**Background**

We run robot-building courses for schools and evening classes. Each group needs a simple six-legged walking robot as a bare, working chassis, and later adds its own cells, driver board and feelers. Learners must see how the legs move, take the machine apart and put it back together. We buy ten a year.

**Goals**

- Walk on a table or smooth floor at 35 mm/s or more with its later equipment aboard, a payload of 140 g.
- Steer left and right, and turn on the spot.
- Draw no more than 2 W in all while walking.
- Survive a caught foot: with the supply at its set current limit, nothing should bend.
- Run for an hour at a stretch and 100 hours a year without the joints seizing or working loose.

**Constraints**

- The chassis runs from our bench supplies: two channels, each 6 V and 1 A, with an adjustable current limit and reversible leads. There is no controller at this stage.
- It stores in a tray bay 175 mm long and 150 mm wide, whatever position the legs stop in. Leads may be coiled on top.
- Bare mass is no more than 300 g.
- Use is indoors and dry.
- Our classrooms have screwdrivers and small metric spanners, and no power tools.
- Parts and shop work should cost no more than €180 a robot, with no separate tooling charge.
- The maker is a small prototype workshop with printing, machining, sheet-metal work and bench assembly. Moulding, casting, plating and heat treatment can be bought from subcontractors, and motors and hardware from catalogues.

# The design

**Two channels, six legs**

The supply settles much of the layout. It has two channels and no controller, so each channel should drive one side, with polarity for direction and voltage for speed. One motor on a shaft across the body would be cheaper, but it ties both sides together and cannot steer. A standard servo on each leg needs a controller, and six at about 41 g with horns come to 246 g. That leaves 54 g for frame, legs and screws.

So each side gets one motor and one crank. I buy a two-wire gear motor in a standard servo case: 6 V, 0.4 N m at stall, about 0.13 N m steady and 53 rpm unloaded. A bought cross horn is the crank, with holes at 14 mm radius.

The crank pin carries the middle leg directly. A 24 mm rocker guides the top of that leg, so its foot runs round a closed loop, from about 22 to 58 mm below the drive axis. The end legs swing on fixed posts, driven by links of 63 and 61 mm, and their feet stay 38 to 46 mm below the axis. The middle foot therefore lifts its side clear and then hands the weight back. A lifting loop for every foot would walk more smoothly, but it needs more cranks geared together on each side.

The end legs have 37 mm above the post and 45 mm below. The front leg swings 54 degrees, which gives 2 × 45 × sin 27° = 41 mm of foot travel. I estimate 60 to 90 mm of progress a turn, because the feet skid. Under load the crank should turn at about 53 × (1 − 0.07/0.4) = 44 rpm, so the low end is 44 mm/s. A 10 mm crank would turn a little faster but give only about 33 mm/s and miss the target. A 20 mm crank could not make a full turn: the ear post is 43.4 mm from the drive, and 63.4 mm is more than the 39 + 24 = 63 mm that the middle leg and rocker can span. At 14 mm the loop has 5.6 mm in hand.

**How hard a caught foot pulls**

With payload the robot weighs about 390 g, or 3.8 N. All of that on one crank pin is 3.8 × 0.014 = 0.053 N m. The leg's lean and the skidding add to that; I estimate up to 0.07 N m, inside the motor's steady 0.13.

A jam is worse, because the linkage multiplies force near the ends of a stroke. Full stall torque would bend posts and plates, so each channel needs a current limit. With 0.1 A free and 1 A stalled, 0.35 A gives 0.4 × (0.35 − 0.1)/0.9 = 0.11 N m, and I estimate 72 N on a leg's post at the worst crank angle. At 23.5 mm that is 1.7 N m at the post's root, which bears 1.6.

So each channel is set to 0.3 A from the first run. That gives 0.4 × (0.3 − 0.1)/0.9 = 0.089 N m, enough to walk, and brings the 72 N down to about 72 × 0.8^(2/3) = 62 N, since near the end of a stroke only the parts' give limits the force, and it falls more slowly than the torque. The legs, posts and plates must bear that 62 N.

**Stacking the width**

The motors lie back to back across the body. From case bottom to horn face each takes 43.9 mm. With 2.7 mm between them the horn faces are 90.5 mm apart, leaving almost 30 mm a side within the 150 mm bay. Staggering the motors fore and aft would narrow the body, but the two linkages and plates would then differ.

Outboard of the horn the strips run in layers: middle leg, front link and rear link on the crank pin with 0.95 mm between them, then the end legs. The rocker runs inboard of the middle leg. The crank screw's tip is the widest point, 67.25 mm from the middle.

**Sheet, strip and tube**

At ten robots a year a mould or die would cost more than the cost aim allows, so the made pieces come from sheet, tube and bar. The side plates are 1.5 mm 6061-T6, laser-cut. They have no one-sided features, so the same piece turned over serves left and right. I estimate 265 MPa beside a post in the worst jam at 0.35 A, of the 275 that the alloy bears, and 265 × 62/72 = 228 MPa at 0.3 A.

The bridge between the sides is folded from 1.5 mm 5052-H32, which takes a 1.5 mm inside radius. Its four tabs sit behind the motor ears, so each of eight screws clamps plate, ear and tab together. A slot in its front wall lets the left motor's grommet through.

Legs, links and rockers are 6 × 1.2 mm half-hard brass, laser-cut, with both holes made in one jig. A 5 mm pivot hole would leave only 0.5 mm each side of a 6 mm strip, so the strip swells to 7 mm there, and to 8.5 mm in the middle of a leg where bending peaks. All four end legs are the same piece.

**Joints that stay tight and still turn**

If a strip ran on a screw thread, its nut would have to stay slack, and the thread would file the hole. Eighteen miniature ball bearings would need housings that 1.2 mm strip cannot give, and would take a real share of the cost aim. Instead each pivot has a turned stainless bush with a 4.95 mm journal, 1.4 mm long. The nut clamps the bush at 0.5 N m, about 830 N, and the strip keeps 0.2 mm of end play and a drop of oil.

Under the same clamp load plastic would creep and let the joint go slack, so a brass eyelet is pressed into each hole of the motor ears and into the horn's crank hole. Each is as long as the plastic is thick.

An end leg's post is a class 8.8 M3 screw with a brass sleeve 19.55 mm long between two nuts. I make the sleeve 4.5 mm outside, and I estimate that its root bears 1.6 N m.

**Leads, assembly and service**

Each motor's two-core lead leaves the front of its case, and no lead crosses a moving joint. For walking the leads are lifted between the plates and hang from the supply.

The posts go on the plates first, each inner nut tightened while its screw is still bare. Each motor comes down between the bridge tabs, 41 mm apart for a 40 mm case, and slides inward until its ears seat on them. The plate follows, and all four screws go in before any nut is tightened, so that they line up plate, ears and tabs. Then come the horn and rocker, and outside them the middle leg, links and end legs. For the last nut at the top of the rear leg, the crank is turned until a driver can pass behind the plate's ear to the screw. Everything the classroom takes apart is M3, with nuts 5.5 mm across flats.

**Check against the brief**

Two points below are still missing from the model that follows: the 0.3 A limit, which its notes still give as 0.35 A, and whatever the buyer's answers call for, such as another motor for the 2 W. They hold up its release.

- *Speed, 35 mm/s with 140 g:* to be tested; estimate 44 mm/s or more. The payload rests on the two motor cases, and I provide no fixing holes for it.
- *Steering and turning on the spot:* to be tested. The sides run independently, but nothing keeps them in step, so I expect it to veer by up to 10 degrees a turn of the cranks. The test must show that trimming one channel's voltage brings it back.
- *2 W:* missed at the peaks, where I expect 0.26 A a motor, or 3.1 W; the average, 2 × 0.15 A × 6 V = 1.8 W, is to be tested. Turning the supply down to 2/0.52 = 3.8 V would hold the peaks but leave only about 25 mm/s. So I ask the buyer whether 2 W may be the average over a turn of the cranks; if not, I must find a motor that takes at most 0.16 A at 0.07 N m and still makes the 35 rpm that 35 mm/s needs at 60 mm a turn, probably a dearer one, and set its current limit anew for 0.089 N m.
- *Caught foot:* to be tested, with little margin at the 0.3 A limit. At the worst angle the 62 N at 23.5 mm puts 1.5 N m on a post's root, against 1.6. The rockers and end legs also need watching, since their top joints load them up to 6.6 mm out of their plane, and so do the crank screws, which are brass; the stresses in all three must be worked out before release. The post has under a tenth in hand, so the test must jam a foot at that angle and look for a bent post; if it finds one, the sleeve must be thicker. Any later driver board needs the same limit.
- *An hour at a stretch, 100 hours a year:* to be tested with the payload on, for seized joints, loose nuts, worn pivots and the motors' heat and wear.
- *Supply:* met, one channel a motor at 6 V, limited to 0.3 A of its 1 A.
- *Tray bay:* met. Length is at most about 157 mm of the 175, with a front foot fully forward and a rear foot fully back; width is 134.5 mm of the 150.
- *Mass, 300 g:* met by calculation. My budget is 215 g and a piece-by-piece tally is nearer 250 g; the first one built will be weighed.
- *Indoor, dry use:* met; the motors are not sealed for anything more.
- *Hand tools:* met, with a cross-head screwdriver and two 5.5 mm spanners.
- *€180:* not costed. Sheet parts that need at most a drill jig, one plate for both sides, one end leg for four places, plain bushes and catalogue motors serve it, but all parts and shop work, jig included, must be priced before release.

Two more weak spots stay open. The gait lurches: as a middle foot lands, the robot sits back on its rear feet and then drops onto a front one. And the thin strips are strong only in their plane, so a sideways knock of about 7 N at a foot bends a leg for good. I ask the buyer whether the courses can live with both; if not, a smoother gait needs a lifting loop for every foot, and tougher legs need thicker strip with longer bushes.

design.py (build123d, millimetres) builds the pieces and their assembly, and ends with product, the parts list, where each made piece names the folder of its shop programs.

FILE: design.py
"""Walking chassis: six brass legs, moved by two servo cranks through bolted linkages."""

import math
from collections import defaultdict

from build123d import *


# The chassis frame has its origin on the drive axis, midway between the plates: x toward the tail, y to the right, z up.
SIDES = {"left": -1, "right": 1}

# Linkage
CRANK_R = 14
CRANK_ANGLE = {"left": 245, "right": 163}  # as it stands, from +x toward +z
FRONT_POST = (-52.5, 1.5)
REAR_POST = (55, -1)
EAR_POST = (35.5, 25)
LEG_ARM = 37  # post to top joint of an end leg
MIDDLE_ARM = 39  # crank pin to top joint of a middle leg
SHIN = 45  # pivot to foot, all six legs
FRONT_LINK = 63
REAR_LINK = 61
ROCKER = 24
LEG_END = 7.5  # what a strip stands out past its end hole
MIDDLE_END = 6
LINK_END = 6.5
ROCKER_END = 4.5
STRIP_W = 6
STRIP_T = 1.2  # strong in its plane; a side knock of 7 to 9 N bends a leg or a long link
CLAMP_HOLE = 3.2  # where a joint's screw is nutted fast to a strip
PIVOT_HOLE = 5  # reamed, where a strip runs on a bush
EYE_D = 7  # a strip swells round each pivot hole, between the washers
KNEE_D = 8.5  # the eye in the middle of a leg, where it is bent most
EYE_BLEND = 1
PLAY = 0.1  # end play on each face of a strip

# Pivot bush: its flange is the outer washer of a strip, and its oiled journal is what the nut is drawn tight on.
# The journal's end seats with 9.7 mm2 on a hard washer or the next flange: 86 MPa, of 240 that it bears
BUSH_FLANGE = (9, 0.75)
BUSH_D = PIVOT_HOLE - 0.05
BUSH_L = STRIP_T + 2 * PLAY
BUSH_BORE = 3.1
BUSH_CHAMFER = 0.1

# Servo, standard size; z runs along the output from the inner face of the ears
CASE_L = 40
CASE_W = 20
CASE_UP = 10
CASE_DOWN = 26.7
CASE_R = 1.5
CASE_STEPS = 3  # along both sides of the top
CASE_STEP = (0.7, 1)  # width and height of each
CASE_BEVEL = 3  # across the tail end of the top
CASE_HEEL_R = 1.2  # round the bottom
CASE_SEAMS = (-3.5, -20.5)
SEAM = 0.3
AXIS_FROM_END = 10
CASE_MID = CASE_L / 2 - AXIS_FROM_END
EARS_L = 54
EARS_W = 18
EAR_T = 2.5
EAR_PITCH = (48, 10)
EAR_HOLE = 4.4
EAR_SLOT = 2.6
BOSS_D = 14
BOSS_H = 1.2
BOSS_TAPER = 1
DECK_L = 14  # raised cover over the gears
DECK_W = 11
DECK_H = 0.8
LABEL = (8, 14, 0.2)
LABEL_X = 22
CASE_SCREW_PITCH = (35, 15)
CASE_SCREW_D = 3.2
CASE_SCREW_WELL = (3.8, 1.8)
PORT = (2, 3.4, 3)  # the lead's way into the case: height, width and depth
GROMMET = (3.2, 4.6, 2)  # round the port: height, width and how far it stands out
PORT_Z = -23
SPLINE_D = 5.9  # 25-tooth servo spline
SPLINE_TEETH = 25
SPLINE_DEPTH = 0.25
SPLINE_H = 3.4
SPLINE_FIT = 0.04
JOURNAL_L = 6  # in the bush of the top case
JOURNAL_PLAY = 0.06
OUTPUT_TAP = 8  # for the horn screw
BOSS_TOP = CASE_UP + BOSS_H
SPLINE_TOP = BOSS_TOP + SPLINE_H

# Cross horn
HORN_T = EAR_T  # it takes the same eyelet
HORN_TIP_R = 3.2
HORN_ROOT_W = 9
HORN_ROOT_R = 2  # between the arms
HORN_HUB_D = 9
HORN_GAP = 0.5
HORN_WEB = 1.2  # under the head of its screw
HORN_WELL_D = 6.4
HORN_HOLES = (5.5, 8, 10.5)
HORN_HOLE_D = 1.3
HORN_TIP_HOLE = 3.1
HORN_PIN_HOLE = EAR_HOLE  # the crank arm's tip hole is reamed out at the bench for an eyelet
HORN_FACE = 17.2

# Side plate
PLATE_T = 1.5  # at the supply's current limit a jam puts 80 MPa beside a post, 265 at the worst angle, of 275 that it bears
NOSE_X = -58.5
NOSE_TOP = 8
NOSE_BOTTOM = -12
EAR_FRONT = ((24, 19), (25, 29.5))  # root and shoulder
EAR_CROWN = (35, 35)
EAR_BACK = ((46.5, 23), (46.5, 17.5))  # shoulder and root
TAIL_X = 62.5
TAIL_TOP = 0.5
TAIL_BOTTOM = -15
WINDOW = (41, 20.5)
WINDOW_RELIEF = 1.6
SCREW_HOLE = 3.2  # close clearance: the four drive screws set a side square to the bridge
DRIVE_SCREWS = [(CASE_MID + i * EAR_PITCH[0] / 2, k * EAR_PITCH[1] / 2) for i, k in ((-1, 1), (1, -1), (-1, -1), (1, 1))]  # tightened crosswise

# Bridge
BRIDGE_T = 1.5
BEND_R = 1.5
TONGUE_GAP = 0.6  # to the bottom of each case, which takes up the scatter of the folds
SERVO_Y = BRIDGE_T / 2 + TONGUE_GAP + CASE_DOWN  # outer face of a tab
PLATE_Y = SERVO_Y + EAR_T  # inner face of a plate
TAB_Y = SERVO_Y - BRIDGE_T
TAB_XS = sorted({x for x, _ in DRIVE_SCREWS})
TAB_W = 7
TAB_TOP = EARS_W / 2
CORNER_R = 1.5  # leads the case in between the tabs, and the grommet into its slot
FLOOR_Z = -13  # top of the floor, a spanner's room under the lower nuts
FLOOR_HALF = 23.5
FLOOR_WINDOW = (22, 30, 3)  # length, width and corner radius
ARM_W = 10  # from the floor out to a front tab
FOLD_TOP = FLOOR_Z + BEND_R
WALL_GAP = 0.4
WALL_X = -AXIS_FROM_END - WALL_GAP  # inner face of the front wall
WALL_TOP = 10.5
WALL_START = BRIDGE_T / 2 + BEND_R  # from the middle, as are the next two
WALL_FOOT = 12  # it ends 6 short of the screws' tips, so that washers and nuts go on along them
WALL_END = 21  # of the rail along its top, a spanner's room from the upper nut's washer
RAIL_H = 2  # the upper washer and nut pass under it
TONGUE_L = 13
TONGUE_BOTTOM = -9.5
LEAD_SLOT = (6, 4)  # open toward the plate: its height, and its reach along the tongue
SERVO_DROP_Y = (WALL_END + TAB_Y) / 2 - SERVO_Y - PORT_Z  # how far outboard a servo comes down: its grommet passes between wall and tab

# Sleeves, of thick brass tube, faced square to their full width. A post's root bears 1.6 N m before it yields;
# at the supply's current limit a jam puts 0.4 on it, and 1.5 at the worst angle
TUBE_D = 4.5
TUBE_BORE = 3.2
POST_SLEEVE = 19.55  # sets the end legs outboard of the links
EAR_SLEEVE = 5  # sets the rocker inboard of the middle leg

# Eyelet: pressed flush into each hole of a servo's ears and into the horn's crank arm, so that their screws clamp metal
# and leave 5 MPa on the plastic
EYELET_D = EAR_HOLE + 0.03
EYELET_CHAMFER = 0.1

# M3 hardware: ISO 7045, 4017, 4032, 10511, 7089 and 7093. Post screws are class 8.8, steel nuts class 8, washers 200 HV
M3 = 3
M3_PITCH = 0.5
HEAD_D = 5.6
HEAD_H = 2.4
HEAD_RIM = 1.1
HEAD_TOP_D = 3.2
CROSS = (3, 0.7, 1.4)  # recess: span, width, depth
TIP_CHAMFER = 0.35
HEX_HEAD_H = 2  # the crank screw, which a spanner holds behind the horn
NUT_AF = 5.5
NUT_H = 2.4
LOCK_NUT_H = 4
LOCK_COLLAR = (5.2, 4.4)
WASHER_BORE = 3.2
WASHER = (7, 0.5)
WIDE_WASHER = (9, 0.8)
SCREW_L = {"Post screw": 35, "Ear screw": 25, "Crank screw": 25, "Joint screw": 14, "Drive screw": 14, "Horn screw": 8}

# Motor leads, as they lie in the room: the run of the two-core ribbon from the case, then each core to its bare end
# They lie loose under the left feet; for walking they are lifted between the plates and hang from the supply
CORE_D = 1.3  # 0.35 mm2
BARE_D = 0.7
RIBBON = {"left": [(-15.5, -7.5, 46), (-16, -11, 41), (-14, -13, 33), (-9, -16, 25), (-4, -22, 19), (-4, -32, 15), (-8, -42, 12), (-9, -48, 11)],
          "right": [(-22, 4, 48), (-34, 2.5, 44), (-43, 0, 37), (-52, -6, 27), (-58, -14, 18), (-59, -21, 11), (-58, -28, 7),
                    (-55.5, -36, 4.5), (-52.5, -43, 3)]}
CORES = {"left": {"#9a9a9a": [(-8, -54, 7), (-5, -63, 4), (0, -69.5, 3), (5.5, -74, 2), (7, -76.5, 0.5)],  # grey
                  "#f0f0f0": [(-5, -54.5, 10), (-0.5, -60, 8), (2, -62.5, 7), (4, -64.5, 6)]},  # white
         "right": {"#f0782d": [(-53.5, -48.5, 2.5), (-56.5, -53.5, 2), (-62, -58, 1.5), (-67.5, -60, 1), (-71.5, -59.5, 1)],  # orange
                   "#d03c3c": [(-49.5, -47.5, 3), (-46, -49.5, 3.5), (-43, -47.5, 5), (-39.5, -44, 8)]}}  # red

# What sits on each screw, from its head to its tip. Names in small letters are the members that it passes.
THICK = {"Washer": WASHER[1], "Wide washer": WIDE_WASHER[1], "Nut": NUT_H, "Lock nut": LOCK_NUT_H, "Brass lock nut": LOCK_NUT_H,
         "Post sleeve": POST_SLEEVE, "Ear sleeve": EAR_SLEEVE, "Pivot bush": BUSH_FLANGE[1], "plate": PLATE_T, "ear": EAR_T,
         "tab": BRIDGE_T, "horn": HORN_T, "play": PLAY,
         **dict.fromkeys(("leg", "middle leg", "front link", "rear link", "rocker"), STRIP_T)}


def running(member):
    """A strip that turns: its end play, and the flange of its bush."""
    return ["play", member, "play", "Pivot bush"]


POST_STACK = ["Washer", "plate", "Washer", "Nut", "Post sleeve", "Nut", "Wide washer", *running("leg"), "Lock nut"]
EAR_STACK = ["Washer", "Nut", "Nut", "plate", "Washer", "Nut", "Ear sleeve", "Nut", "Wide washer", *running("rocker"), "Lock nut"]
CRANK_STACK = ["Washer", "horn", "Washer", "Nut", "Wide washer", *running("middle leg"), *running("front link"),
               *running("rear link"), "Brass lock nut"]
MIDDLE_TOP_STACK = ["rocker", "Lock nut", "Washer", *running("middle leg"), "Lock nut"]
FRONT_TOP_STACK = ["leg", "Wide washer", "Lock nut", "Washer", *running("front link"), "Lock nut"]
REAR_TOP_STACK = ["Washer", *running("rear link"), "Nut", "leg", "Wide washer", "Lock nut"]
DRIVE_STACK = ["plate", "ear", "tab", "Washer", "Lock nut"]


def depth(stack, member):
    """From the screw's head to the near face of that member."""
    return sum(THICK[name] for name in stack[:stack.index(member)])


# Where the heads bear, and the inner faces of the moving layers
POST_HEAD_Y = PLATE_Y - depth(POST_STACK, "plate")
EAR_HEAD_Y = PLATE_Y - depth(EAR_STACK, "plate")
HORN_Y = SERVO_Y + HORN_FACE - HORN_T
CRANK_HEAD_Y = HORN_Y - depth(CRANK_STACK, "horn")
ROCKER_Y = EAR_HEAD_Y + depth(EAR_STACK, "rocker")
MIDDLE_Y = CRANK_HEAD_Y + depth(CRANK_STACK, "middle leg")
FRONT_LINK_Y = CRANK_HEAD_Y + depth(CRANK_STACK, "front link")
REAR_LINK_Y = CRANK_HEAD_Y + depth(CRANK_STACK, "rear link")
LEG_Y = POST_HEAD_Y + depth(POST_STACK, "leg")

ON_BASE = (Align.CENTER, Align.CENTER, Align.MIN)
UNDER_TOP = (Align.CENTER, Align.CENTER, Align.MAX)


def make_side_plate():
    with BuildPart() as plate:
        with BuildSketch():
            with BuildLine():
                Polyline(EAR_BACK[0], EAR_BACK[1], (TAIL_X, TAIL_TOP), (TAIL_X, TAIL_BOTTOM), (NOSE_X, NOSE_BOTTOM),
                         (NOSE_X, NOSE_TOP), *EAR_FRONT)
                ThreePointArc(EAR_FRONT[1], EAR_CROWN, EAR_BACK[0])
            make_face()
            with Locations((CASE_MID, 0)):
                Rectangle(*WINDOW, mode=Mode.SUBTRACT)
                with GridLocations(*WINDOW, 2, 2):
                    Circle(WINDOW_RELIEF / 2, mode=Mode.SUBTRACT)
        extrude(amount=PLATE_T, dir=(0, 0, 1))
        with Locations(*DRIVE_SCREWS, FRONT_POST, REAR_POST, EAR_POST):
            Hole(SCREW_HOLE / 2)
    return plate.part


def fold(corner, one, other):
    """The section of a right-angled bend of the bridge: corner is its sharp inside corner, the legs run along one and other."""
    centre = Vector(corner) + (Vector(one) + Vector(other)) * BEND_R
    with BuildSketch(mode=Mode.PRIVATE) as section:
        with Locations(centre):
            Circle(BEND_R + BRIDGE_T)
            Circle(BEND_R, mode=Mode.SUBTRACT)
        with Locations(centre - (Vector(one) + Vector(other)) * (BEND_R + BRIDGE_T) / 2):
            Rectangle(BEND_R + BRIDGE_T, BEND_R + BRIDGE_T, mode=Mode.INTERSECT)
    return section.sketch


def bridge_floor():
    """In (x, y): a frame under both servos, with an arm out to each front tab"""
    nose, front, tail = TAB_XS[0] - TAB_W / 2, WALL_X + BEND_R + BRIDGE_T, TAB_XS[1] + TAB_W / 2
    with BuildSketch(mode=Mode.PRIVATE) as floor:
        # the corner of the right arm stands out 7.5 ahead of its servo's case
        Polygon((front, 0), (tail, 0), (tail, FLOOR_HALF), (nose, FLOOR_HALF), (nose, FLOOR_HALF - BRIDGE_T),
                (nose + TAB_W, FLOOR_HALF - ARM_W), (front, FLOOR_HALF - ARM_W), align=None)
        with Locations(*[(x, 0) for x in TAB_XS]), Locations((0, FLOOR_HALF)):
            Rectangle(TAB_W, TAB_Y - BEND_R - FLOOR_HALF, align=(Align.CENTER, Align.MIN))
        mirror(about=Plane.XZ)
        with Locations((WALL_X + BEND_R, -WALL_FOOT)):
            Rectangle(BRIDGE_T, WALL_FOOT - WALL_START, align=Align.MIN)
        with Locations(((front + tail) / 2, 0)):
            RectangleRounded(*FLOOR_WINDOW, mode=Mode.SUBTRACT)
    return floor.sketch


def bridge_tabs():
    """In (x, z): the two tabs of one side, each behind an ear of the servo"""
    with BuildSketch(mode=Mode.PRIVATE) as tabs:
        with Locations(*[(x, FOLD_TOP) for x in TAB_XS]):
            Rectangle(TAB_W, TAB_TOP - FOLD_TOP, align=(Align.CENTER, Align.MIN))
        fillet(tabs.vertices().group_by(Axis.Y)[-1], CORNER_R)
        with Locations(*DRIVE_SCREWS):
            Circle(SCREW_HOLE / 2, mode=Mode.SUBTRACT)
    return tabs.sketch


def bridge_wall():
    """In (y, z): the front wall, below and above the slot of the left lead, and the rail along its top."""
    slot = LEAD_SLOT[0] / 2
    with BuildSketch(mode=Mode.PRIVATE) as wall:
        with Locations((-WALL_FOOT, FOLD_TOP)):
            Rectangle(WALL_FOOT - WALL_START, -slot - FOLD_TOP, align=Align.MIN)
        with Locations((-WALL_FOOT, slot)):
            Rectangle(WALL_FOOT - WALL_START, WALL_TOP - slot, align=Align.MIN)
        with Locations((-WALL_END, WALL_TOP - RAIL_H)):
            Rectangle(WALL_END - WALL_FOOT, RAIL_H, align=Align.MIN)
        fillet([v for v in wall.vertices() if math.isclose(v.X, -WALL_FOOT) and abs(v.Y) < WALL_TOP - RAIL_H / 2], CORNER_R)
    return wall.sketch


def bridge_tongue():
    """In (x, z): the tongue, which stands free between the cases."""
    with BuildSketch(mode=Mode.PRIVATE) as tongue:
        with Locations((WALL_X + BEND_R, TONGUE_BOTTOM)):
            Rectangle(TONGUE_L - BEND_R, WALL_TOP - TONGUE_BOTTOM, align=Align.MIN)
        with Locations((WALL_X, 0)):
            Rectangle(2 * LEAD_SLOT[1], LEAD_SLOT[0], mode=Mode.SUBTRACT)
    return tongue.sketch


TONGUE_FOLDS = ((TONGUE_BOTTOM, -LEAD_SLOT[0] / 2), (LEAD_SLOT[0] / 2, WALL_TOP))  # from and to, in z


def make_bridge():
    """A floor with four tabs, which take all eight drive screws, and a front wall that folds back between the cases."""
    with BuildPart() as bridge:
        extrude(Plane.XY.offset(FLOOR_Z) * bridge_floor(), BRIDGE_T, dir=(0, 0, -1))
        for out in SIDES.values():
            for x in TAB_XS:
                extrude(Plane.YZ.offset(x - TAB_W / 2) * fold((out * TAB_Y, FLOOR_Z), (-out, 0), (0, 1)), TAB_W, dir=(1, 0, 0))
            extrude(Plane.XZ.offset(-out * TAB_Y) * bridge_tabs(), BRIDGE_T, dir=(0, out, 0))
        extrude(Plane.XZ.offset(WALL_START) * fold((WALL_X, FLOOR_Z), (1, 0), (0, 1)), WALL_FOOT - WALL_START, dir=(0, -1, 0))
        extrude(Plane.YZ.offset(WALL_X) * bridge_wall(), BRIDGE_T, dir=(-1, 0, 0))
        for low, high in TONGUE_FOLDS:
            extrude(Plane.XY.offset(low) * fold((WALL_X, -BRIDGE_T / 2), (1, 0), (0, -1)), high - low, dir=(0, 0, 1))
        extrude(Plane.XZ.offset(BRIDGE_T / 2) * bridge_tongue(), BRIDGE_T, dir=(0, 1, 0))
    return bridge.part


# Each strip: how far it reaches behind and beyond its first hole, which runs on a bush, and the pitch and size of its second.
STRIPS = {"End leg": (SHIN, LEG_ARM + LEG_END, LEG_ARM, CLAMP_HOLE),
          "Middle leg": (SHIN, MIDDLE_ARM + MIDDLE_END, MIDDLE_ARM, PIVOT_HOLE),
          "Front link": (LINK_END, FRONT_LINK + LINK_END, FRONT_LINK, PIVOT_HOLE),
          "Rear link": (LINK_END, REAR_LINK + LINK_END, REAR_LINK, PIVOT_HOLE),
          "Rocker": (ROCKER_END, ROCKER + ROCKER_END, ROCKER, CLAMP_HOLE)}


def strip(behind, beyond, pitch, second_hole, first_eye=EYE_D):
    with BuildPart() as bar:
        with BuildSketch() as outline:
            with Locations(((beyond - behind) / 2, 0)):
                Rectangle(behind + beyond, STRIP_W)
            Circle(first_eye / 2)
            if second_hole == PIVOT_HOLE:
                with Locations((pitch, 0)):
                    Circle(EYE_D / 2)
            fillet(outline.vertices().sort_by(Axis.X)[2:-2], EYE_BLEND)
        extrude(amount=STRIP_T)
        Hole(PIVOT_HOLE / 2)
        with Locations((pitch, 0)):
            Hole(second_hole / 2)
    return bar.part


def make_end_leg():
    return strip(*STRIPS["End leg"], first_eye=KNEE_D)


def make_middle_leg():
    return strip(*STRIPS["Middle leg"], first_eye=KNEE_D)


def make_front_link():
    return strip(*STRIPS["Front link"])


def make_rear_link():
    return strip(*STRIPS["Rear link"])


def make_rocker():
    return strip(*STRIPS["Rocker"])


def sleeve(length):
    with BuildPart() as tube:
        Cylinder(TUBE_D / 2, length, align=ON_BASE)
        Hole(TUBE_BORE / 2)
    return tube.part


def make_post_sleeve():
    return sleeve(POST_SLEEVE)


def make_ear_sleeve():
    return sleeve(EAR_SLEEVE)


def make_eyelet():
    with BuildPart() as eyelet:
        Cylinder(EYELET_D / 2, EAR_T, align=ON_BASE)
        chamfer(eyelet.edges().filter_by(GeomType.CIRCLE), EYELET_CHAMFER)
        Hole(TUBE_BORE / 2)
    return eyelet.part


def make_pivot_bush():
    with BuildPart() as bush:
        Cylinder(BUSH_FLANGE[0] / 2, BUSH_FLANGE[1], align=ON_BASE)
        Cylinder(BUSH_D / 2, BUSH_L, align=UNDER_TOP)
        chamfer(bush.edges().group_by(Axis.Z)[0], BUSH_CHAMFER)
        Hole(BUSH_BORE / 2)
    return bush.part


def cross(span, width):
    with BuildSketch(mode=Mode.PRIVATE) as recess:
        Rectangle(span, width)
        Rectangle(width, span)
    return recess.sketch


def spline(d):
    """The teeth of a 25-tooth servo spline."""
    with BuildSketch(mode=Mode.PRIVATE) as teeth:
        Polygon(*[Vector(d / 2 - k % 2 * SPLINE_DEPTH, 0).rotate(Axis.Z, k * 180 / SPLINE_TEETH) for k in range(2 * SPLINE_TEETH)], align=None)
    return teeth.sketch


def make_servo_case():
    """The three-part case. It holds the motor and four spur stages of about 250:1"""
    with BuildPart() as case:
        with BuildSketch(Plane.XY.offset(-CASE_DOWN)):
            with Locations((CASE_MID, 0)):
                RectangleRounded(CASE_L, CASE_W, CASE_R)
        extrude(amount=CASE_DOWN + CASE_UP)
        fillet(case.edges().group_by(Axis.Z)[0], CASE_HEEL_R)
        with BuildSketch(Plane.XZ):
            with Locations((CASE_L - AXIS_FROM_END, CASE_UP)):
                Polygon((0, 0), (-CASE_BEVEL, 0), (0, -CASE_BEVEL), align=None)
        extrude(amount=CASE_W, both=True, mode=Mode.SUBTRACT)
        with BuildSketch(Plane.YZ):
            with Locations((0, CASE_UP)), GridLocations(CASE_W, 0, 2, 1):
                for k in range(CASE_STEPS):
                    Rectangle(2 * (k + 1) * CASE_STEP[0], 2 * (CASE_STEPS - k) * CASE_STEP[1])
        extrude(amount=CASE_L, both=True, mode=Mode.SUBTRACT)
        for z in CASE_SEAMS:
            with BuildSketch(Plane.XY.offset(z)):
                with Locations((CASE_MID, 0)):
                    Rectangle(CASE_L, CASE_W)
                    RectangleRounded(CASE_L - 2 * SEAM, CASE_W - 2 * SEAM, CASE_R - SEAM, mode=Mode.SUBTRACT)
            extrude(amount=SEAM, mode=Mode.SUBTRACT)
        with BuildSketch():  # slotted ears
            with Locations((CASE_MID, 0)):
                RectangleRounded(EARS_L, EARS_W, CASE_R)
                with GridLocations(*EAR_PITCH, 2, 2):
                    Circle(EAR_HOLE / 2, mode=Mode.SUBTRACT)
                with GridLocations(EARS_L, EAR_PITCH[1], 2, 2):
                    Rectangle(EARS_L - EAR_PITCH[0], EAR_SLOT, mode=Mode.SUBTRACT)
        extrude(amount=EAR_T)
        with BuildSketch(Plane.XY.offset(CASE_UP)):
            with Locations((DECK_L / 2, 0)):
                RectangleRounded(DECK_L, DECK_W, CASE_R)
        extrude(amount=DECK_H)
        with Locations((0, 0, CASE_UP)):
            Cone(BOSS_D / 2, BOSS_D / 2 - BOSS_TAPER, BOSS_H, align=ON_BASE)
        with Locations((LABEL_X, 0, CASE_UP)):
            Box(*LABEL, align=UNDER_TOP, mode=Mode.SUBTRACT)
        with Locations((0, 0, BOSS_TOP)):
            Hole((SPLINE_D + JOURNAL_PLAY) / 2, JOURNAL_L + JOURNAL_PLAY)
        with Locations((-AXIS_FROM_END, 0, PORT_Z)):
            Box(GROMMET[2], GROMMET[1], GROMMET[0], align=(Align.MAX, Align.CENTER, Align.CENTER))
            Box(2 * PORT[2], PORT[1], PORT[0], mode=Mode.SUBTRACT)
        with BuildSketch(Plane.XY.offset(-CASE_DOWN)):  # wells of the four case screws
            with Locations((CASE_MID, 0)), GridLocations(*CASE_SCREW_PITCH, 2, 2):
                Circle(CASE_SCREW_WELL[0] / 2)
        extrude(amount=CASE_SCREW_WELL[1], mode=Mode.SUBTRACT)
        with BuildSketch(Plane.XY.offset(CASE_SCREW_WELL[1] - CASE_DOWN)):  # their heads
            with Locations((CASE_MID, 0)), GridLocations(*CASE_SCREW_PITCH, 2, 2):
                Circle(CASE_SCREW_D / 2)
                add(cross(CASE_SCREW_D / 2, SEAM), mode=Mode.SUBTRACT)
        extrude(amount=SEAM - CASE_SCREW_WELL[1])
    return case.part


def make_servo_output():
    with BuildPart() as output:
        with Locations((0, 0, BOSS_TOP)):
            Cylinder(SPLINE_D / 2, JOURNAL_L, align=UNDER_TOP)
        extrude(Plane.XY.offset(BOSS_TOP) * spline(SPLINE_D), SPLINE_H, dir=(0, 0, 1))
        with Locations((0, 0, SPLINE_TOP)):
            Hole(M3 / 2, OUTPUT_TAP)
    return output.part


def make_horn():
    hub = BOSS_TOP + HORN_GAP
    with BuildPart() as horn:
        with BuildSketch(Plane.XY.offset(HORN_FACE)) as arms:
            with PolarLocations(0, 4):
                Polygon((0, -HORN_ROOT_W / 2), (CRANK_R, -HORN_TIP_R), (CRANK_R, HORN_TIP_R), (0, HORN_ROOT_W / 2), align=None)
            fillet(arms.vertices().sort_by_distance((0, 0))[:4], HORN_ROOT_R)
            with PolarLocations(CRANK_R, 4):
                Circle(HORN_TIP_R)
                Circle(HORN_TIP_HOLE / 2, mode=Mode.SUBTRACT)
            for r in HORN_HOLES:
                with PolarLocations(r, 4):
                    Circle(HORN_HOLE_D / 2, mode=Mode.SUBTRACT)
        extrude(amount=-HORN_T)
        with Locations((CRANK_R, 0, HORN_FACE)):
            Hole(HORN_PIN_HOLE / 2)
        with Locations((0, 0, hub)):
            Cylinder(HORN_HUB_D / 2, HORN_FACE - hub, align=ON_BASE)
        extrude(Plane.XY.offset(hub) * spline(SPLINE_D + SPLINE_FIT), SPLINE_TOP - hub, dir=(0, 0, 1), mode=Mode.SUBTRACT)
        with Locations((0, 0, HORN_FACE)):
            CounterBoreHole(SCREW_HOLE / 2, HORN_WELL_D / 2, HORN_FACE - SPLINE_TOP - HORN_WEB)
    return horn.part


def make_screw(length):
    """ISO 7045 pan head with a cross recess."""
    with BuildPart() as screw:
        with BuildSketch(Plane.XZ):
            with BuildLine():
                Polyline((HEAD_TOP_D / 2, HEAD_H), (0, HEAD_H), (0, -length), (M3 / 2 - TIP_CHAMFER, -length),
                         (M3 / 2, TIP_CHAMFER - length), (M3 / 2, 0), (HEAD_D / 2, 0), (HEAD_D / 2, HEAD_RIM))
                TangentArc((HEAD_D / 2, HEAD_RIM), (HEAD_TOP_D / 2, HEAD_H), tangent=(0, 1))
            make_face()
        revolve(axis=Axis.Z)
        extrude(Plane.XY.offset(HEAD_H) * cross(*CROSS[:2]), CROSS[2], dir=(0, 0, -1), mode=Mode.SUBTRACT)
    return screw.part


def make_nut(height, collar=0):
    """A hexagon nut; with a collar, the nylon-insert kind."""
    corner = NUT_AF / math.sqrt(3)
    bevel = (corner - NUT_AF / 2) * math.tan(math.radians(30))
    with BuildPart() as nut:
        with BuildSketch(Plane.XZ):
            Polygon((0, 0), (NUT_AF / 2, 0), (corner, bevel), (corner, height - bevel), (NUT_AF / 2, height), (0, height), align=None)
        revolve(axis=Axis.Z)
        with BuildSketch():
            RegularPolygon(corner, 6, rotation=30)
        extrude(amount=height, mode=Mode.INTERSECT)
        if collar:
            with Locations((0, 0, height)):
                Cylinder(LOCK_COLLAR[0] / 2, collar, align=ON_BASE)
            fillet(nut.edges().group_by(Axis.Z)[-1], (LOCK_COLLAR[0] - LOCK_COLLAR[1]) / 2)
        Hole(M3 / 2)
    return nut.part


def make_hex_screw(length):
    """ISO 4017 hexagon head."""
    with BuildPart() as screw:
        add(make_nut(HEX_HEAD_H))
        with Locations((0, 0, HEX_HEAD_H)):
            Cylinder(M3 / 2, HEX_HEAD_H + length, align=UNDER_TOP)
        chamfer(screw.edges().group_by(Axis.Z)[0], TIP_CHAMFER)
    return screw.part


def make_washer(d, t):
    with BuildPart() as washer:
        Cylinder(d / 2, t, align=ON_BASE)
        Hole(WASHER_BORE / 2)
    return washer.part


def meet(a, to_a, b, to_b):
    """The point at these distances from a and b that lies on the left of the way from a to b."""
    span = (b - a).length
    turn = math.degrees(math.acos((to_a ** 2 + span ** 2 - to_b ** 2) / (2 * to_a * span)))
    return a + (b - a).normalized().rotate(Axis.Z, turn) * to_a


def pivots(angle):
    """The pivots of one side at this crank angle, as (x, z)."""
    pin = Vector(CRANK_R, 0).rotate(Axis.Z, angle)
    front, rear, ear = Vector(FRONT_POST), Vector(REAR_POST), Vector(EAR_POST)
    return {"drive": Vector(0, 0), "pin": pin, "front post": front, "rear post": rear, "ear post": ear,
            "middle top": meet(pin, MIDDLE_ARM, ear, ROCKER), "front top": meet(front, LEG_ARM, pin, FRONT_LINK),
            "rear top": meet(pin, REAR_LINK, rear, LEG_ARM)}


PIVOTS = {side: pivots(CRANK_ANGLE[side]) for side in SIDES}

# Each moving strip: its piece, its layer, and the pivots in its first and second hole.
MEMBERS = {"rocker": ("Rocker", ROCKER_Y, "ear post", "middle top"),
           "middle leg": ("Middle leg", MIDDLE_Y, "pin", "middle top"),
           "front link": ("Front link", FRONT_LINK_Y, "pin", "front top"),
           "rear link": ("Rear link", REAR_LINK_Y, "pin", "rear top"),
           "front leg": ("End leg", LEG_Y, "front post", "front top"),
           "rear leg": ("End leg", LEG_Y, "rear post", "rear top")}


def seat(side, at, y, facing=1, along=(1, 0)):
    """A plane of the chassis at (x, z), y from the middle, that faces outboard (1) or inboard (-1)."""
    at, along = Vector(at), Vector(along)
    return Plane((at.X, SIDES[side] * y, at.Y), (along.X, 0, along.Y), (0, SIDES[side] * facing, 0))


def member_seat(side, member):
    _, y, first, second = MEMBERS[member]
    at = PIVOTS[side]
    return seat(side, at[first], y, along=at[second] - at[first])


def stance():
    """Where the chassis is when it stands on its tripod: the left middle foot and the right end feet."""
    feet = [[member_seat(*leg).from_local_coords((-SHIN, k * STRIP_W / 2, z)) for k in (-1, 1) for z in (0, STRIP_T)]
            for leg in (("left", "middle leg"), ("right", "rear leg"), ("right", "front leg"))]
    up = Vector(0, 0, 1)
    for _ in range(2):
        a, b, c = (min(corners, key=up.dot) for corners in feet)
        up = (b - a).cross(c - a).normalized()
    return Plane(up * up.dot(a), Vector(0, 1, 0).cross(up), up).location.inverse()


STANCE = stance()


def point(*xyz):
    """A point of the chassis, in the room."""
    return list((STANCE * Pos(*xyz)).position)


def way(*xyz):
    """A direction of the chassis, in the room."""
    return list(Vector(point(*xyz)) - STANCE.position)


places, bodies, joins = defaultdict(list), defaultdict(list), []


def place(piece, plane, body="frame"):
    """Sets the next copy of a piece on a plane of the chassis, and gives its name."""
    places[piece].append(STANCE * plane.location)
    bodies[body].append(f"{piece}-{len(places[piece])}")
    return bodies[body][-1]


def put(copy, y, travel=15):
    """A step of assembly, across the chassis from the side y."""
    return {"put": [copy], "from": way(0, y, 0), "travel": travel}


def bolt(side, at, y, run, screw, stack, body="frame"):
    """Sets a screw with its head at y, running outboard (1) or inboard (-1), and what sits on it. Gives the steps that fit
    them: the screw's under "screw", the others under the member that they follow; "aside" loads a screw before it goes in."""
    out, length = SIDES[side] * run, SCREW_L[screw]
    copy = place(screw, seat(side, at, y, -run), body)
    steps, last, used = defaultdict(list), "head", 0
    for name in stack:
        if name[0].isupper():
            steps[last].append(put(place(name, seat(side, at, y + run * used, run), body), out, length - used + 2))
        elif name != "play":
            last = name
        used += THICK[name]
    if steps["head"]:
        steps["aside"] = [{"group": f"{copy} loaded", "steps": [{"put": [copy]}, *steps["head"]]}]
        copy = f"@{copy} loaded"
    steps["screw"] = [put(copy, -out, length + 2)]
    return steps


def build_side(side):
    """Places one side. Gives its copies by their job, and its steps: what is built aside, the chassis, the linkage."""
    out, at, crank = SIDES[side], PIVOTS[side], f"{side} crank"
    shaft = seat(side, at["drive"], SERVO_Y, along=at["pin"])
    copy = {"plate": place("Side plate", seat(side, at["drive"], PLATE_Y + (out > 0) * PLATE_T, -out)),
            "case": place("Servo case", seat(side, at["drive"], SERVO_Y)),
            "output": place("Servo output", shaft, crank),
            "horn": place("Horn", shaft, crank),
            "horn screw": place("Horn screw", shaft.offset(SPLINE_TOP + HORN_WEB), crank),
            **{name: place(MEMBERS[name][0], member_seat(side, name), f"{side} {name}") for name in MEMBERS}}
    eyelets = {"case": [place("Eyelet", seat(side, hole, SERVO_Y)) for hole in DRIVE_SCREWS],
               "horn": [place("Eyelet", seat(side, at["pin"], HORN_Y), crank)]}
    joins.extend([eyelet, copy[job], "press"] for job in eyelets for eyelet in eyelets[job])
    front = bolt(side, FRONT_POST, POST_HEAD_Y, 1, "Post screw", POST_STACK)
    rear = bolt(side, REAR_POST, POST_HEAD_Y, 1, "Post screw", POST_STACK)
    ear = bolt(side, EAR_POST, EAR_HEAD_Y, 1, "Ear screw", EAR_STACK)
    drive = [bolt(side, hole, PLATE_Y + PLATE_T, -1, "Drive screw", DRIVE_STACK) for hole in DRIVE_SCREWS]
    pin = bolt(side, at["pin"], CRANK_HEAD_Y, 1, "Crank screw", CRANK_STACK, crank)
    middle_top = bolt(side, at["middle top"], ROCKER_Y, 1, "Joint screw", MIDDLE_TOP_STACK, f"{side} rocker")
    front_top = bolt(side, at["front top"], LEG_Y + STRIP_T, -1, "Joint screw", FRONT_TOP_STACK, f"{side} front leg")
    rear_top = bolt(side, at["rear top"], REAR_LINK_Y - depth(REAR_TOP_STACK, "rear link"), 1, "Joint screw", REAR_TOP_STACK, f"{side} rear leg")

    def first(job):
        return {"put": [copy[job]]}

    def group(job):
        return put(f"@{side} {job} set", out, 35)

    def pressed(job):
        return [put(eyelet, out) for eyelet in eyelets[job]]

    sets = {"servo": [{"put": [copy["case"], copy["output"]]}, *pressed("case")],
            "plate": [first("plate"), *(step for post in (ear, front, rear) for step in post["screw"] + post["plate"])],
            "horn": [first("horn"), *pressed("horn"), *pin["screw"], *pin["horn"]],
            "rocker": [first("rocker"), *middle_top["screw"], *middle_top["rocker"]],
            "rear link": [first("rear link"), *rear_top["screw"], *rear_top["rear link"]],
            "front leg": [first("front leg"), *front_top["screw"], *front_top["leg"]]}
    # A servo comes down between its tabs with its lead hanging free, and then slides in until its ears seat on them.
    servo = {"put": [f"@{side} servo set"], "path": [way(0, out * SERVO_DROP_Y, 0), way(0, 0, CASE_W + 5)]}
    # All four screws go in first, and pin plate, eyelets and tabs in line. Then each takes its washer and nut, and is driven
    # from outside while an open spanner holds the nut from the nose or the tail.
    fixings = [step for stage in ("screw", "tab") for screw in drive for step in screw[stage]]
    return copy, {
        "sets": [*(step for screw in (ear, front, rear, pin, rear_top) for step in screw["aside"]),
                 *({"group": f"{side} {job} set", "steps": steps} for job, steps in sets.items())],
        "chassis": [servo, group("plate"), *fixings],
        # For the last nut of the rear top joint the crank is turned until a driver passes behind the ear.
        "linkage": [group("horn"), put(copy["horn screw"], out), group("rocker"), *ear["rocker"],
                    put(copy["middle leg"], out, 25), *middle_top["middle leg"], *pin["middle leg"],
                    put(copy["front link"], out, 25), *pin["front link"], group("rear link"), *pin["rear link"],
                    put(copy["rear leg"], out), *rear["leg"], *rear_top["leg"],
                    group("front leg"), *front["leg"], *front_top["front link"]]}


def hinge(side, name, on, pivot, y):
    return {"name": f"{side} {name}", "type": "hinge", "on": on, "moves": f"{side} {name}",
            "at": point(seat(side, PIVOTS[side][pivot], y).origin), "axis": way(0, -1, 0)}


def swing(side, post, top):
    """How far a strip swings on its post in one turn of the crank, from where it stands."""
    drawn = PIVOTS[side][top] - PIVOTS[side][post]
    angles = [drawn.get_signed_angle(at[top] - at[post], Vector(0, 0, 1)) for at in map(pivots, range(0, 360, 2))]
    return [math.floor(min(angles)), math.ceil(max(angles))]


def side_joints(side):
    """The crank, and each strip about its first hole: all round on the crank pin, to and fro on a post."""
    joints = [hinge(side, "crank", "frame", "drive", SERVO_Y + BOSS_TOP)]
    for name, (_, y, pivot, top) in MEMBERS.items():
        if pivot == "pin":
            joints.append(hinge(side, name, f"{side} crank", pivot, y + STRIP_T / 2))
        else:
            joints.append({**hinge(side, name, "frame", pivot, y + STRIP_T / 2), "range": swing(side, pivot, top)})
    return joints


def side_loops(side):
    """The three top joints, each of which closes a four-bar linkage."""
    return [{"between": [f"{side} {holder}", f"{side} {free}"], "axis": way(0, -1, 0),
             "at": point(seat(side, PIVOTS[side][MEMBERS[free][3]], MEMBERS[free][1] + STRIP_T / 2).origin)}
            for holder, free in (("rocker", "middle leg"), ("front leg", "front link"), ("rear leg", "rear link"))]


def headings(route):
    """The way that a wire runs at each of its points."""
    return [(route[min(k + 1, len(route) - 1)] - route[max(k - 1, 0)]).normalized() for k in range(len(route))]


def side_cables(side):
    """Both cores of a motor lead, from the motor's tags inside the case, and their tinned ends."""
    port = [Vector(point(x - AXIS_FROM_END, SIDES[side] * (SERVO_Y + PORT_Z), 0)) for x in (PORT[2], -GROMMET[2])]
    ribbon, across, cables = port + [Vector(p) for p in RIBBON[side]], [Vector(way(0, 0, 1))], []
    for heading in headings(ribbon):
        across.append((across[-1] - heading * heading.dot(across[-1])).normalized())
    for half, (colour, tail) in zip((CORE_D / 2, -CORE_D / 2), CORES[side].items()):
        route = [p + a * half for p, a in zip(ribbon, across[1:])] + [Vector(p) for p in tail]
        through = [["frame", list(p), list(h)] for p, h in zip(route, headings(route))]
        cables += [{"d": CORE_D, "finish": f"{colour} plastic", "through": through[:-1]},
                   {"d": BARE_D, "finish": "tin", "through": through[-2:]}]
    return cables


if __name__ == "__main__":
    bridge_copy = place("Bridge", Plane.XY)
    (left, left_steps), (right, right_steps) = build_side("left"), build_side("right")

    def copies(piece, shape):
        return [spot * shape for spot in places[piece]]

    assembly = Compound(children=[
        *copies("Side plate", make_side_plate()),  # Side plate
        *copies("Bridge", make_bridge()),  # Bridge
        *copies("Servo case", make_servo_case()),  # Servo case
        *copies("Servo output", make_servo_output()),  # Servo output
        *copies("Horn", make_horn()),  # Horn
        *copies("End leg", make_end_leg()),  # End leg
        *copies("Middle leg", make_middle_leg()),  # Middle leg
        *copies("Front link", make_front_link()),  # Front link
        *copies("Rear link", make_rear_link()),  # Rear link
        *copies("Rocker", make_rocker()),  # Rocker
        *copies("Post sleeve", make_post_sleeve()),  # Post sleeve
        *copies("Ear sleeve", make_ear_sleeve()),  # Ear sleeve
        *copies("Eyelet", make_eyelet()),  # Eyelet
        *copies("Pivot bush", make_pivot_bush()),  # Pivot bush
        *copies("Post screw", make_screw(SCREW_L["Post screw"])),  # Post screw
        *copies("Ear screw", make_screw(SCREW_L["Ear screw"])),  # Ear screw
        *copies("Crank screw", make_hex_screw(SCREW_L["Crank screw"])),  # Crank screw
        *copies("Joint screw", make_screw(SCREW_L["Joint screw"])),  # Joint screw
        *copies("Drive screw", make_screw(SCREW_L["Drive screw"])),  # Drive screw
        *copies("Horn screw", make_screw(SCREW_L["Horn screw"])),  # Horn screw
        *copies("Nut", make_nut(NUT_H)),  # Nut
        *copies("Lock nut", make_nut(NUT_H, LOCK_NUT_H - NUT_H)),  # Lock nut
        *copies("Brass lock nut", make_nut(NUT_H, LOCK_NUT_H - NUT_H)),  # Brass lock nut
        *copies("Washer", make_washer(*WASHER)),  # Washer
        *copies("Wide washer", make_washer(*WIDE_WASHER)),  # Wide washer
    ])

    # Sold as a plain gear motor: a standard servo's case, motor and gears, with no board and no end stop.
    SERVO = "two-wire DC gear motor in a standard hobby servo case 40 x 20 x 37, ear holes 48 x 10, 6 V 1 A, 0.4 N m"
    STALL = 0.4
    BRASS = {"material": "brass", "finish": "brass"}

    def screw(name):
        return {"bought": f"ISO7045 M3x{SCREW_L[name]}"}

    def made(name, material, finish):
        return {"folder": name.lower().replace(" ", "_"), "material": material, "finish": finish}

    product = {
        "name": "LobsterBot six-legged walking chassis",
        "yearly": 10,
        "pieces": {
            "Side plate": made("Side plate", "aluminium 6061-T6", "aluminium"),
            "Bridge": made("Bridge", "aluminium 5052-H32", "aluminium"),
            # sheet and tube are half hard, 360 MPa yield; the grade's name carries no temper
            **{name: made(name, "brass C260", "brass") for name in (*STRIPS, "Post sleeve", "Ear sleeve", "Eyelet")},
            "Pivot bush": made("Pivot bush", "stainless steel 303", "stainless steel"),
            "Servo case": {"bought": SERVO, "material": "ABS", "finish": "black plastic", "grams": 39},
            "Servo output": {"bought": SERVO, "material": "PA6", "finish": "white plastic", "grams": 1,
                             "threads": [{"male": False, "d": M3, "pitch": M3_PITCH, "from": [0, 0, SPLINE_TOP], "to": [0, 0, SPLINE_TOP - OUTPUT_TAP]}]},
            # the heavy kind, which is moulded with a hole for an M3 screw at the end of each arm; one of them is reamed out
            "Horn": {"bought": "heavy-duty servo cross horn, 25 teeth, arms 2.5 thick, M3 clearance holes on 28",
                     "material": "PA6-GF30", "finish": "black plastic", "grams": 1.4},
            "Post screw": {"bought": f"ISO7045 M3x{SCREW_L['Post screw']} 8.8"},
            **{name: screw(name) for name in ("Ear screw", "Joint screw", "Drive screw")},
            "Crank screw": {"bought": f"ISO4017 M3x{SCREW_L['Crank screw']}", **BRASS},
            "Horn screw": {**screw("Horn screw"), "finish": "blackened steel"},
            "Nut": {"bought": "ISO4032 M3"},
            "Lock nut": {"bought": "ISO10511 M3"},
            "Brass lock nut": {"bought": "ISO10511 M3", **BRASS},
            "Washer": {"bought": "ISO7089 M3"},
            "Wide washer": {"bought": "large or penny washer ISO7093 M3, 9 x 0.8, zinc steel", "material": "mild steel", "finish": "zinc steel", "grams": 0.35}},
        "bodies": bodies,
        "joins": joins,
        # no stop ends a strip's swing: its range is what one turn of the crank gives
        "joints": side_joints("left") + side_joints("right"),
        "loops": side_loops("left") + side_loops("right"),
        # Motor and gears give 0.4 N m at stall, a third of it in steady use, and 53 turns a minute unloaded.
        # Walking with its load takes 0.07 N m, and the supply allows 0.11
        "drives": [{"joint": f"{name} crank", "by": [side["case"], side["output"]], "rated": 0.13, "peak": STALL, "speed": 315}
                   for name, side in (("left", left), ("right", right))],
        "balances": True,
        # Supply: off the robot, a bench supply with two 6 V 1 A channels, each clipped to one lead's bare ends, with its current
        # limit set to 0.35 A. That caps a crank at 0.11 N m, and a jammed leg at 72 N on its post. The full stall torque
        # would bend a post and its plate in the third of a turn nearest the ends of a leg's stroke.
        # Cells and driver board come at a later stage of the build; that board needs the same limit.
        # Left motor: 0.1 A free, 0.15 A walking with peaks of 0.26, and 1 A stalled without the limit, by the grey and white cores.
        # Right motor: the same, by the orange and red cores.
        # Polarity sets each side's direction and the voltage its speed.
        # There is no brake, encoder or sensor; the supply's switch stops both drives.
        "cables": side_cables("left") + side_cables("right"),
        "order": [*left_steps["sets"], *right_steps["sets"],
                  {"put": [bridge_copy]}, *left_steps["chassis"], *right_steps["chassis"],
                  *left_steps["linkage"], *right_steps["linkage"]],
        "show": [{"move": {"left crank": 720, "right crank": 720}, "seconds": 2.8, "steady": True},
                 {"move": {"left crank": 1080, "right crank": 360}, "seconds": 1.4, "steady": True},
                 {"move": {"left crank": 1440, "right crank": 720}, "seconds": 1.4, "steady": True}],
        "carries": [{"on": [left["case"], right["case"]], "newtons": 1.4}],  # the cells and board of the later stage
        "spec": {"grams": 215, "volts": 6, "watts": 2,
                 "loads": [{"joint": f"{name} crank", "newton_metres": STALL} for name in SIDES]},
    }
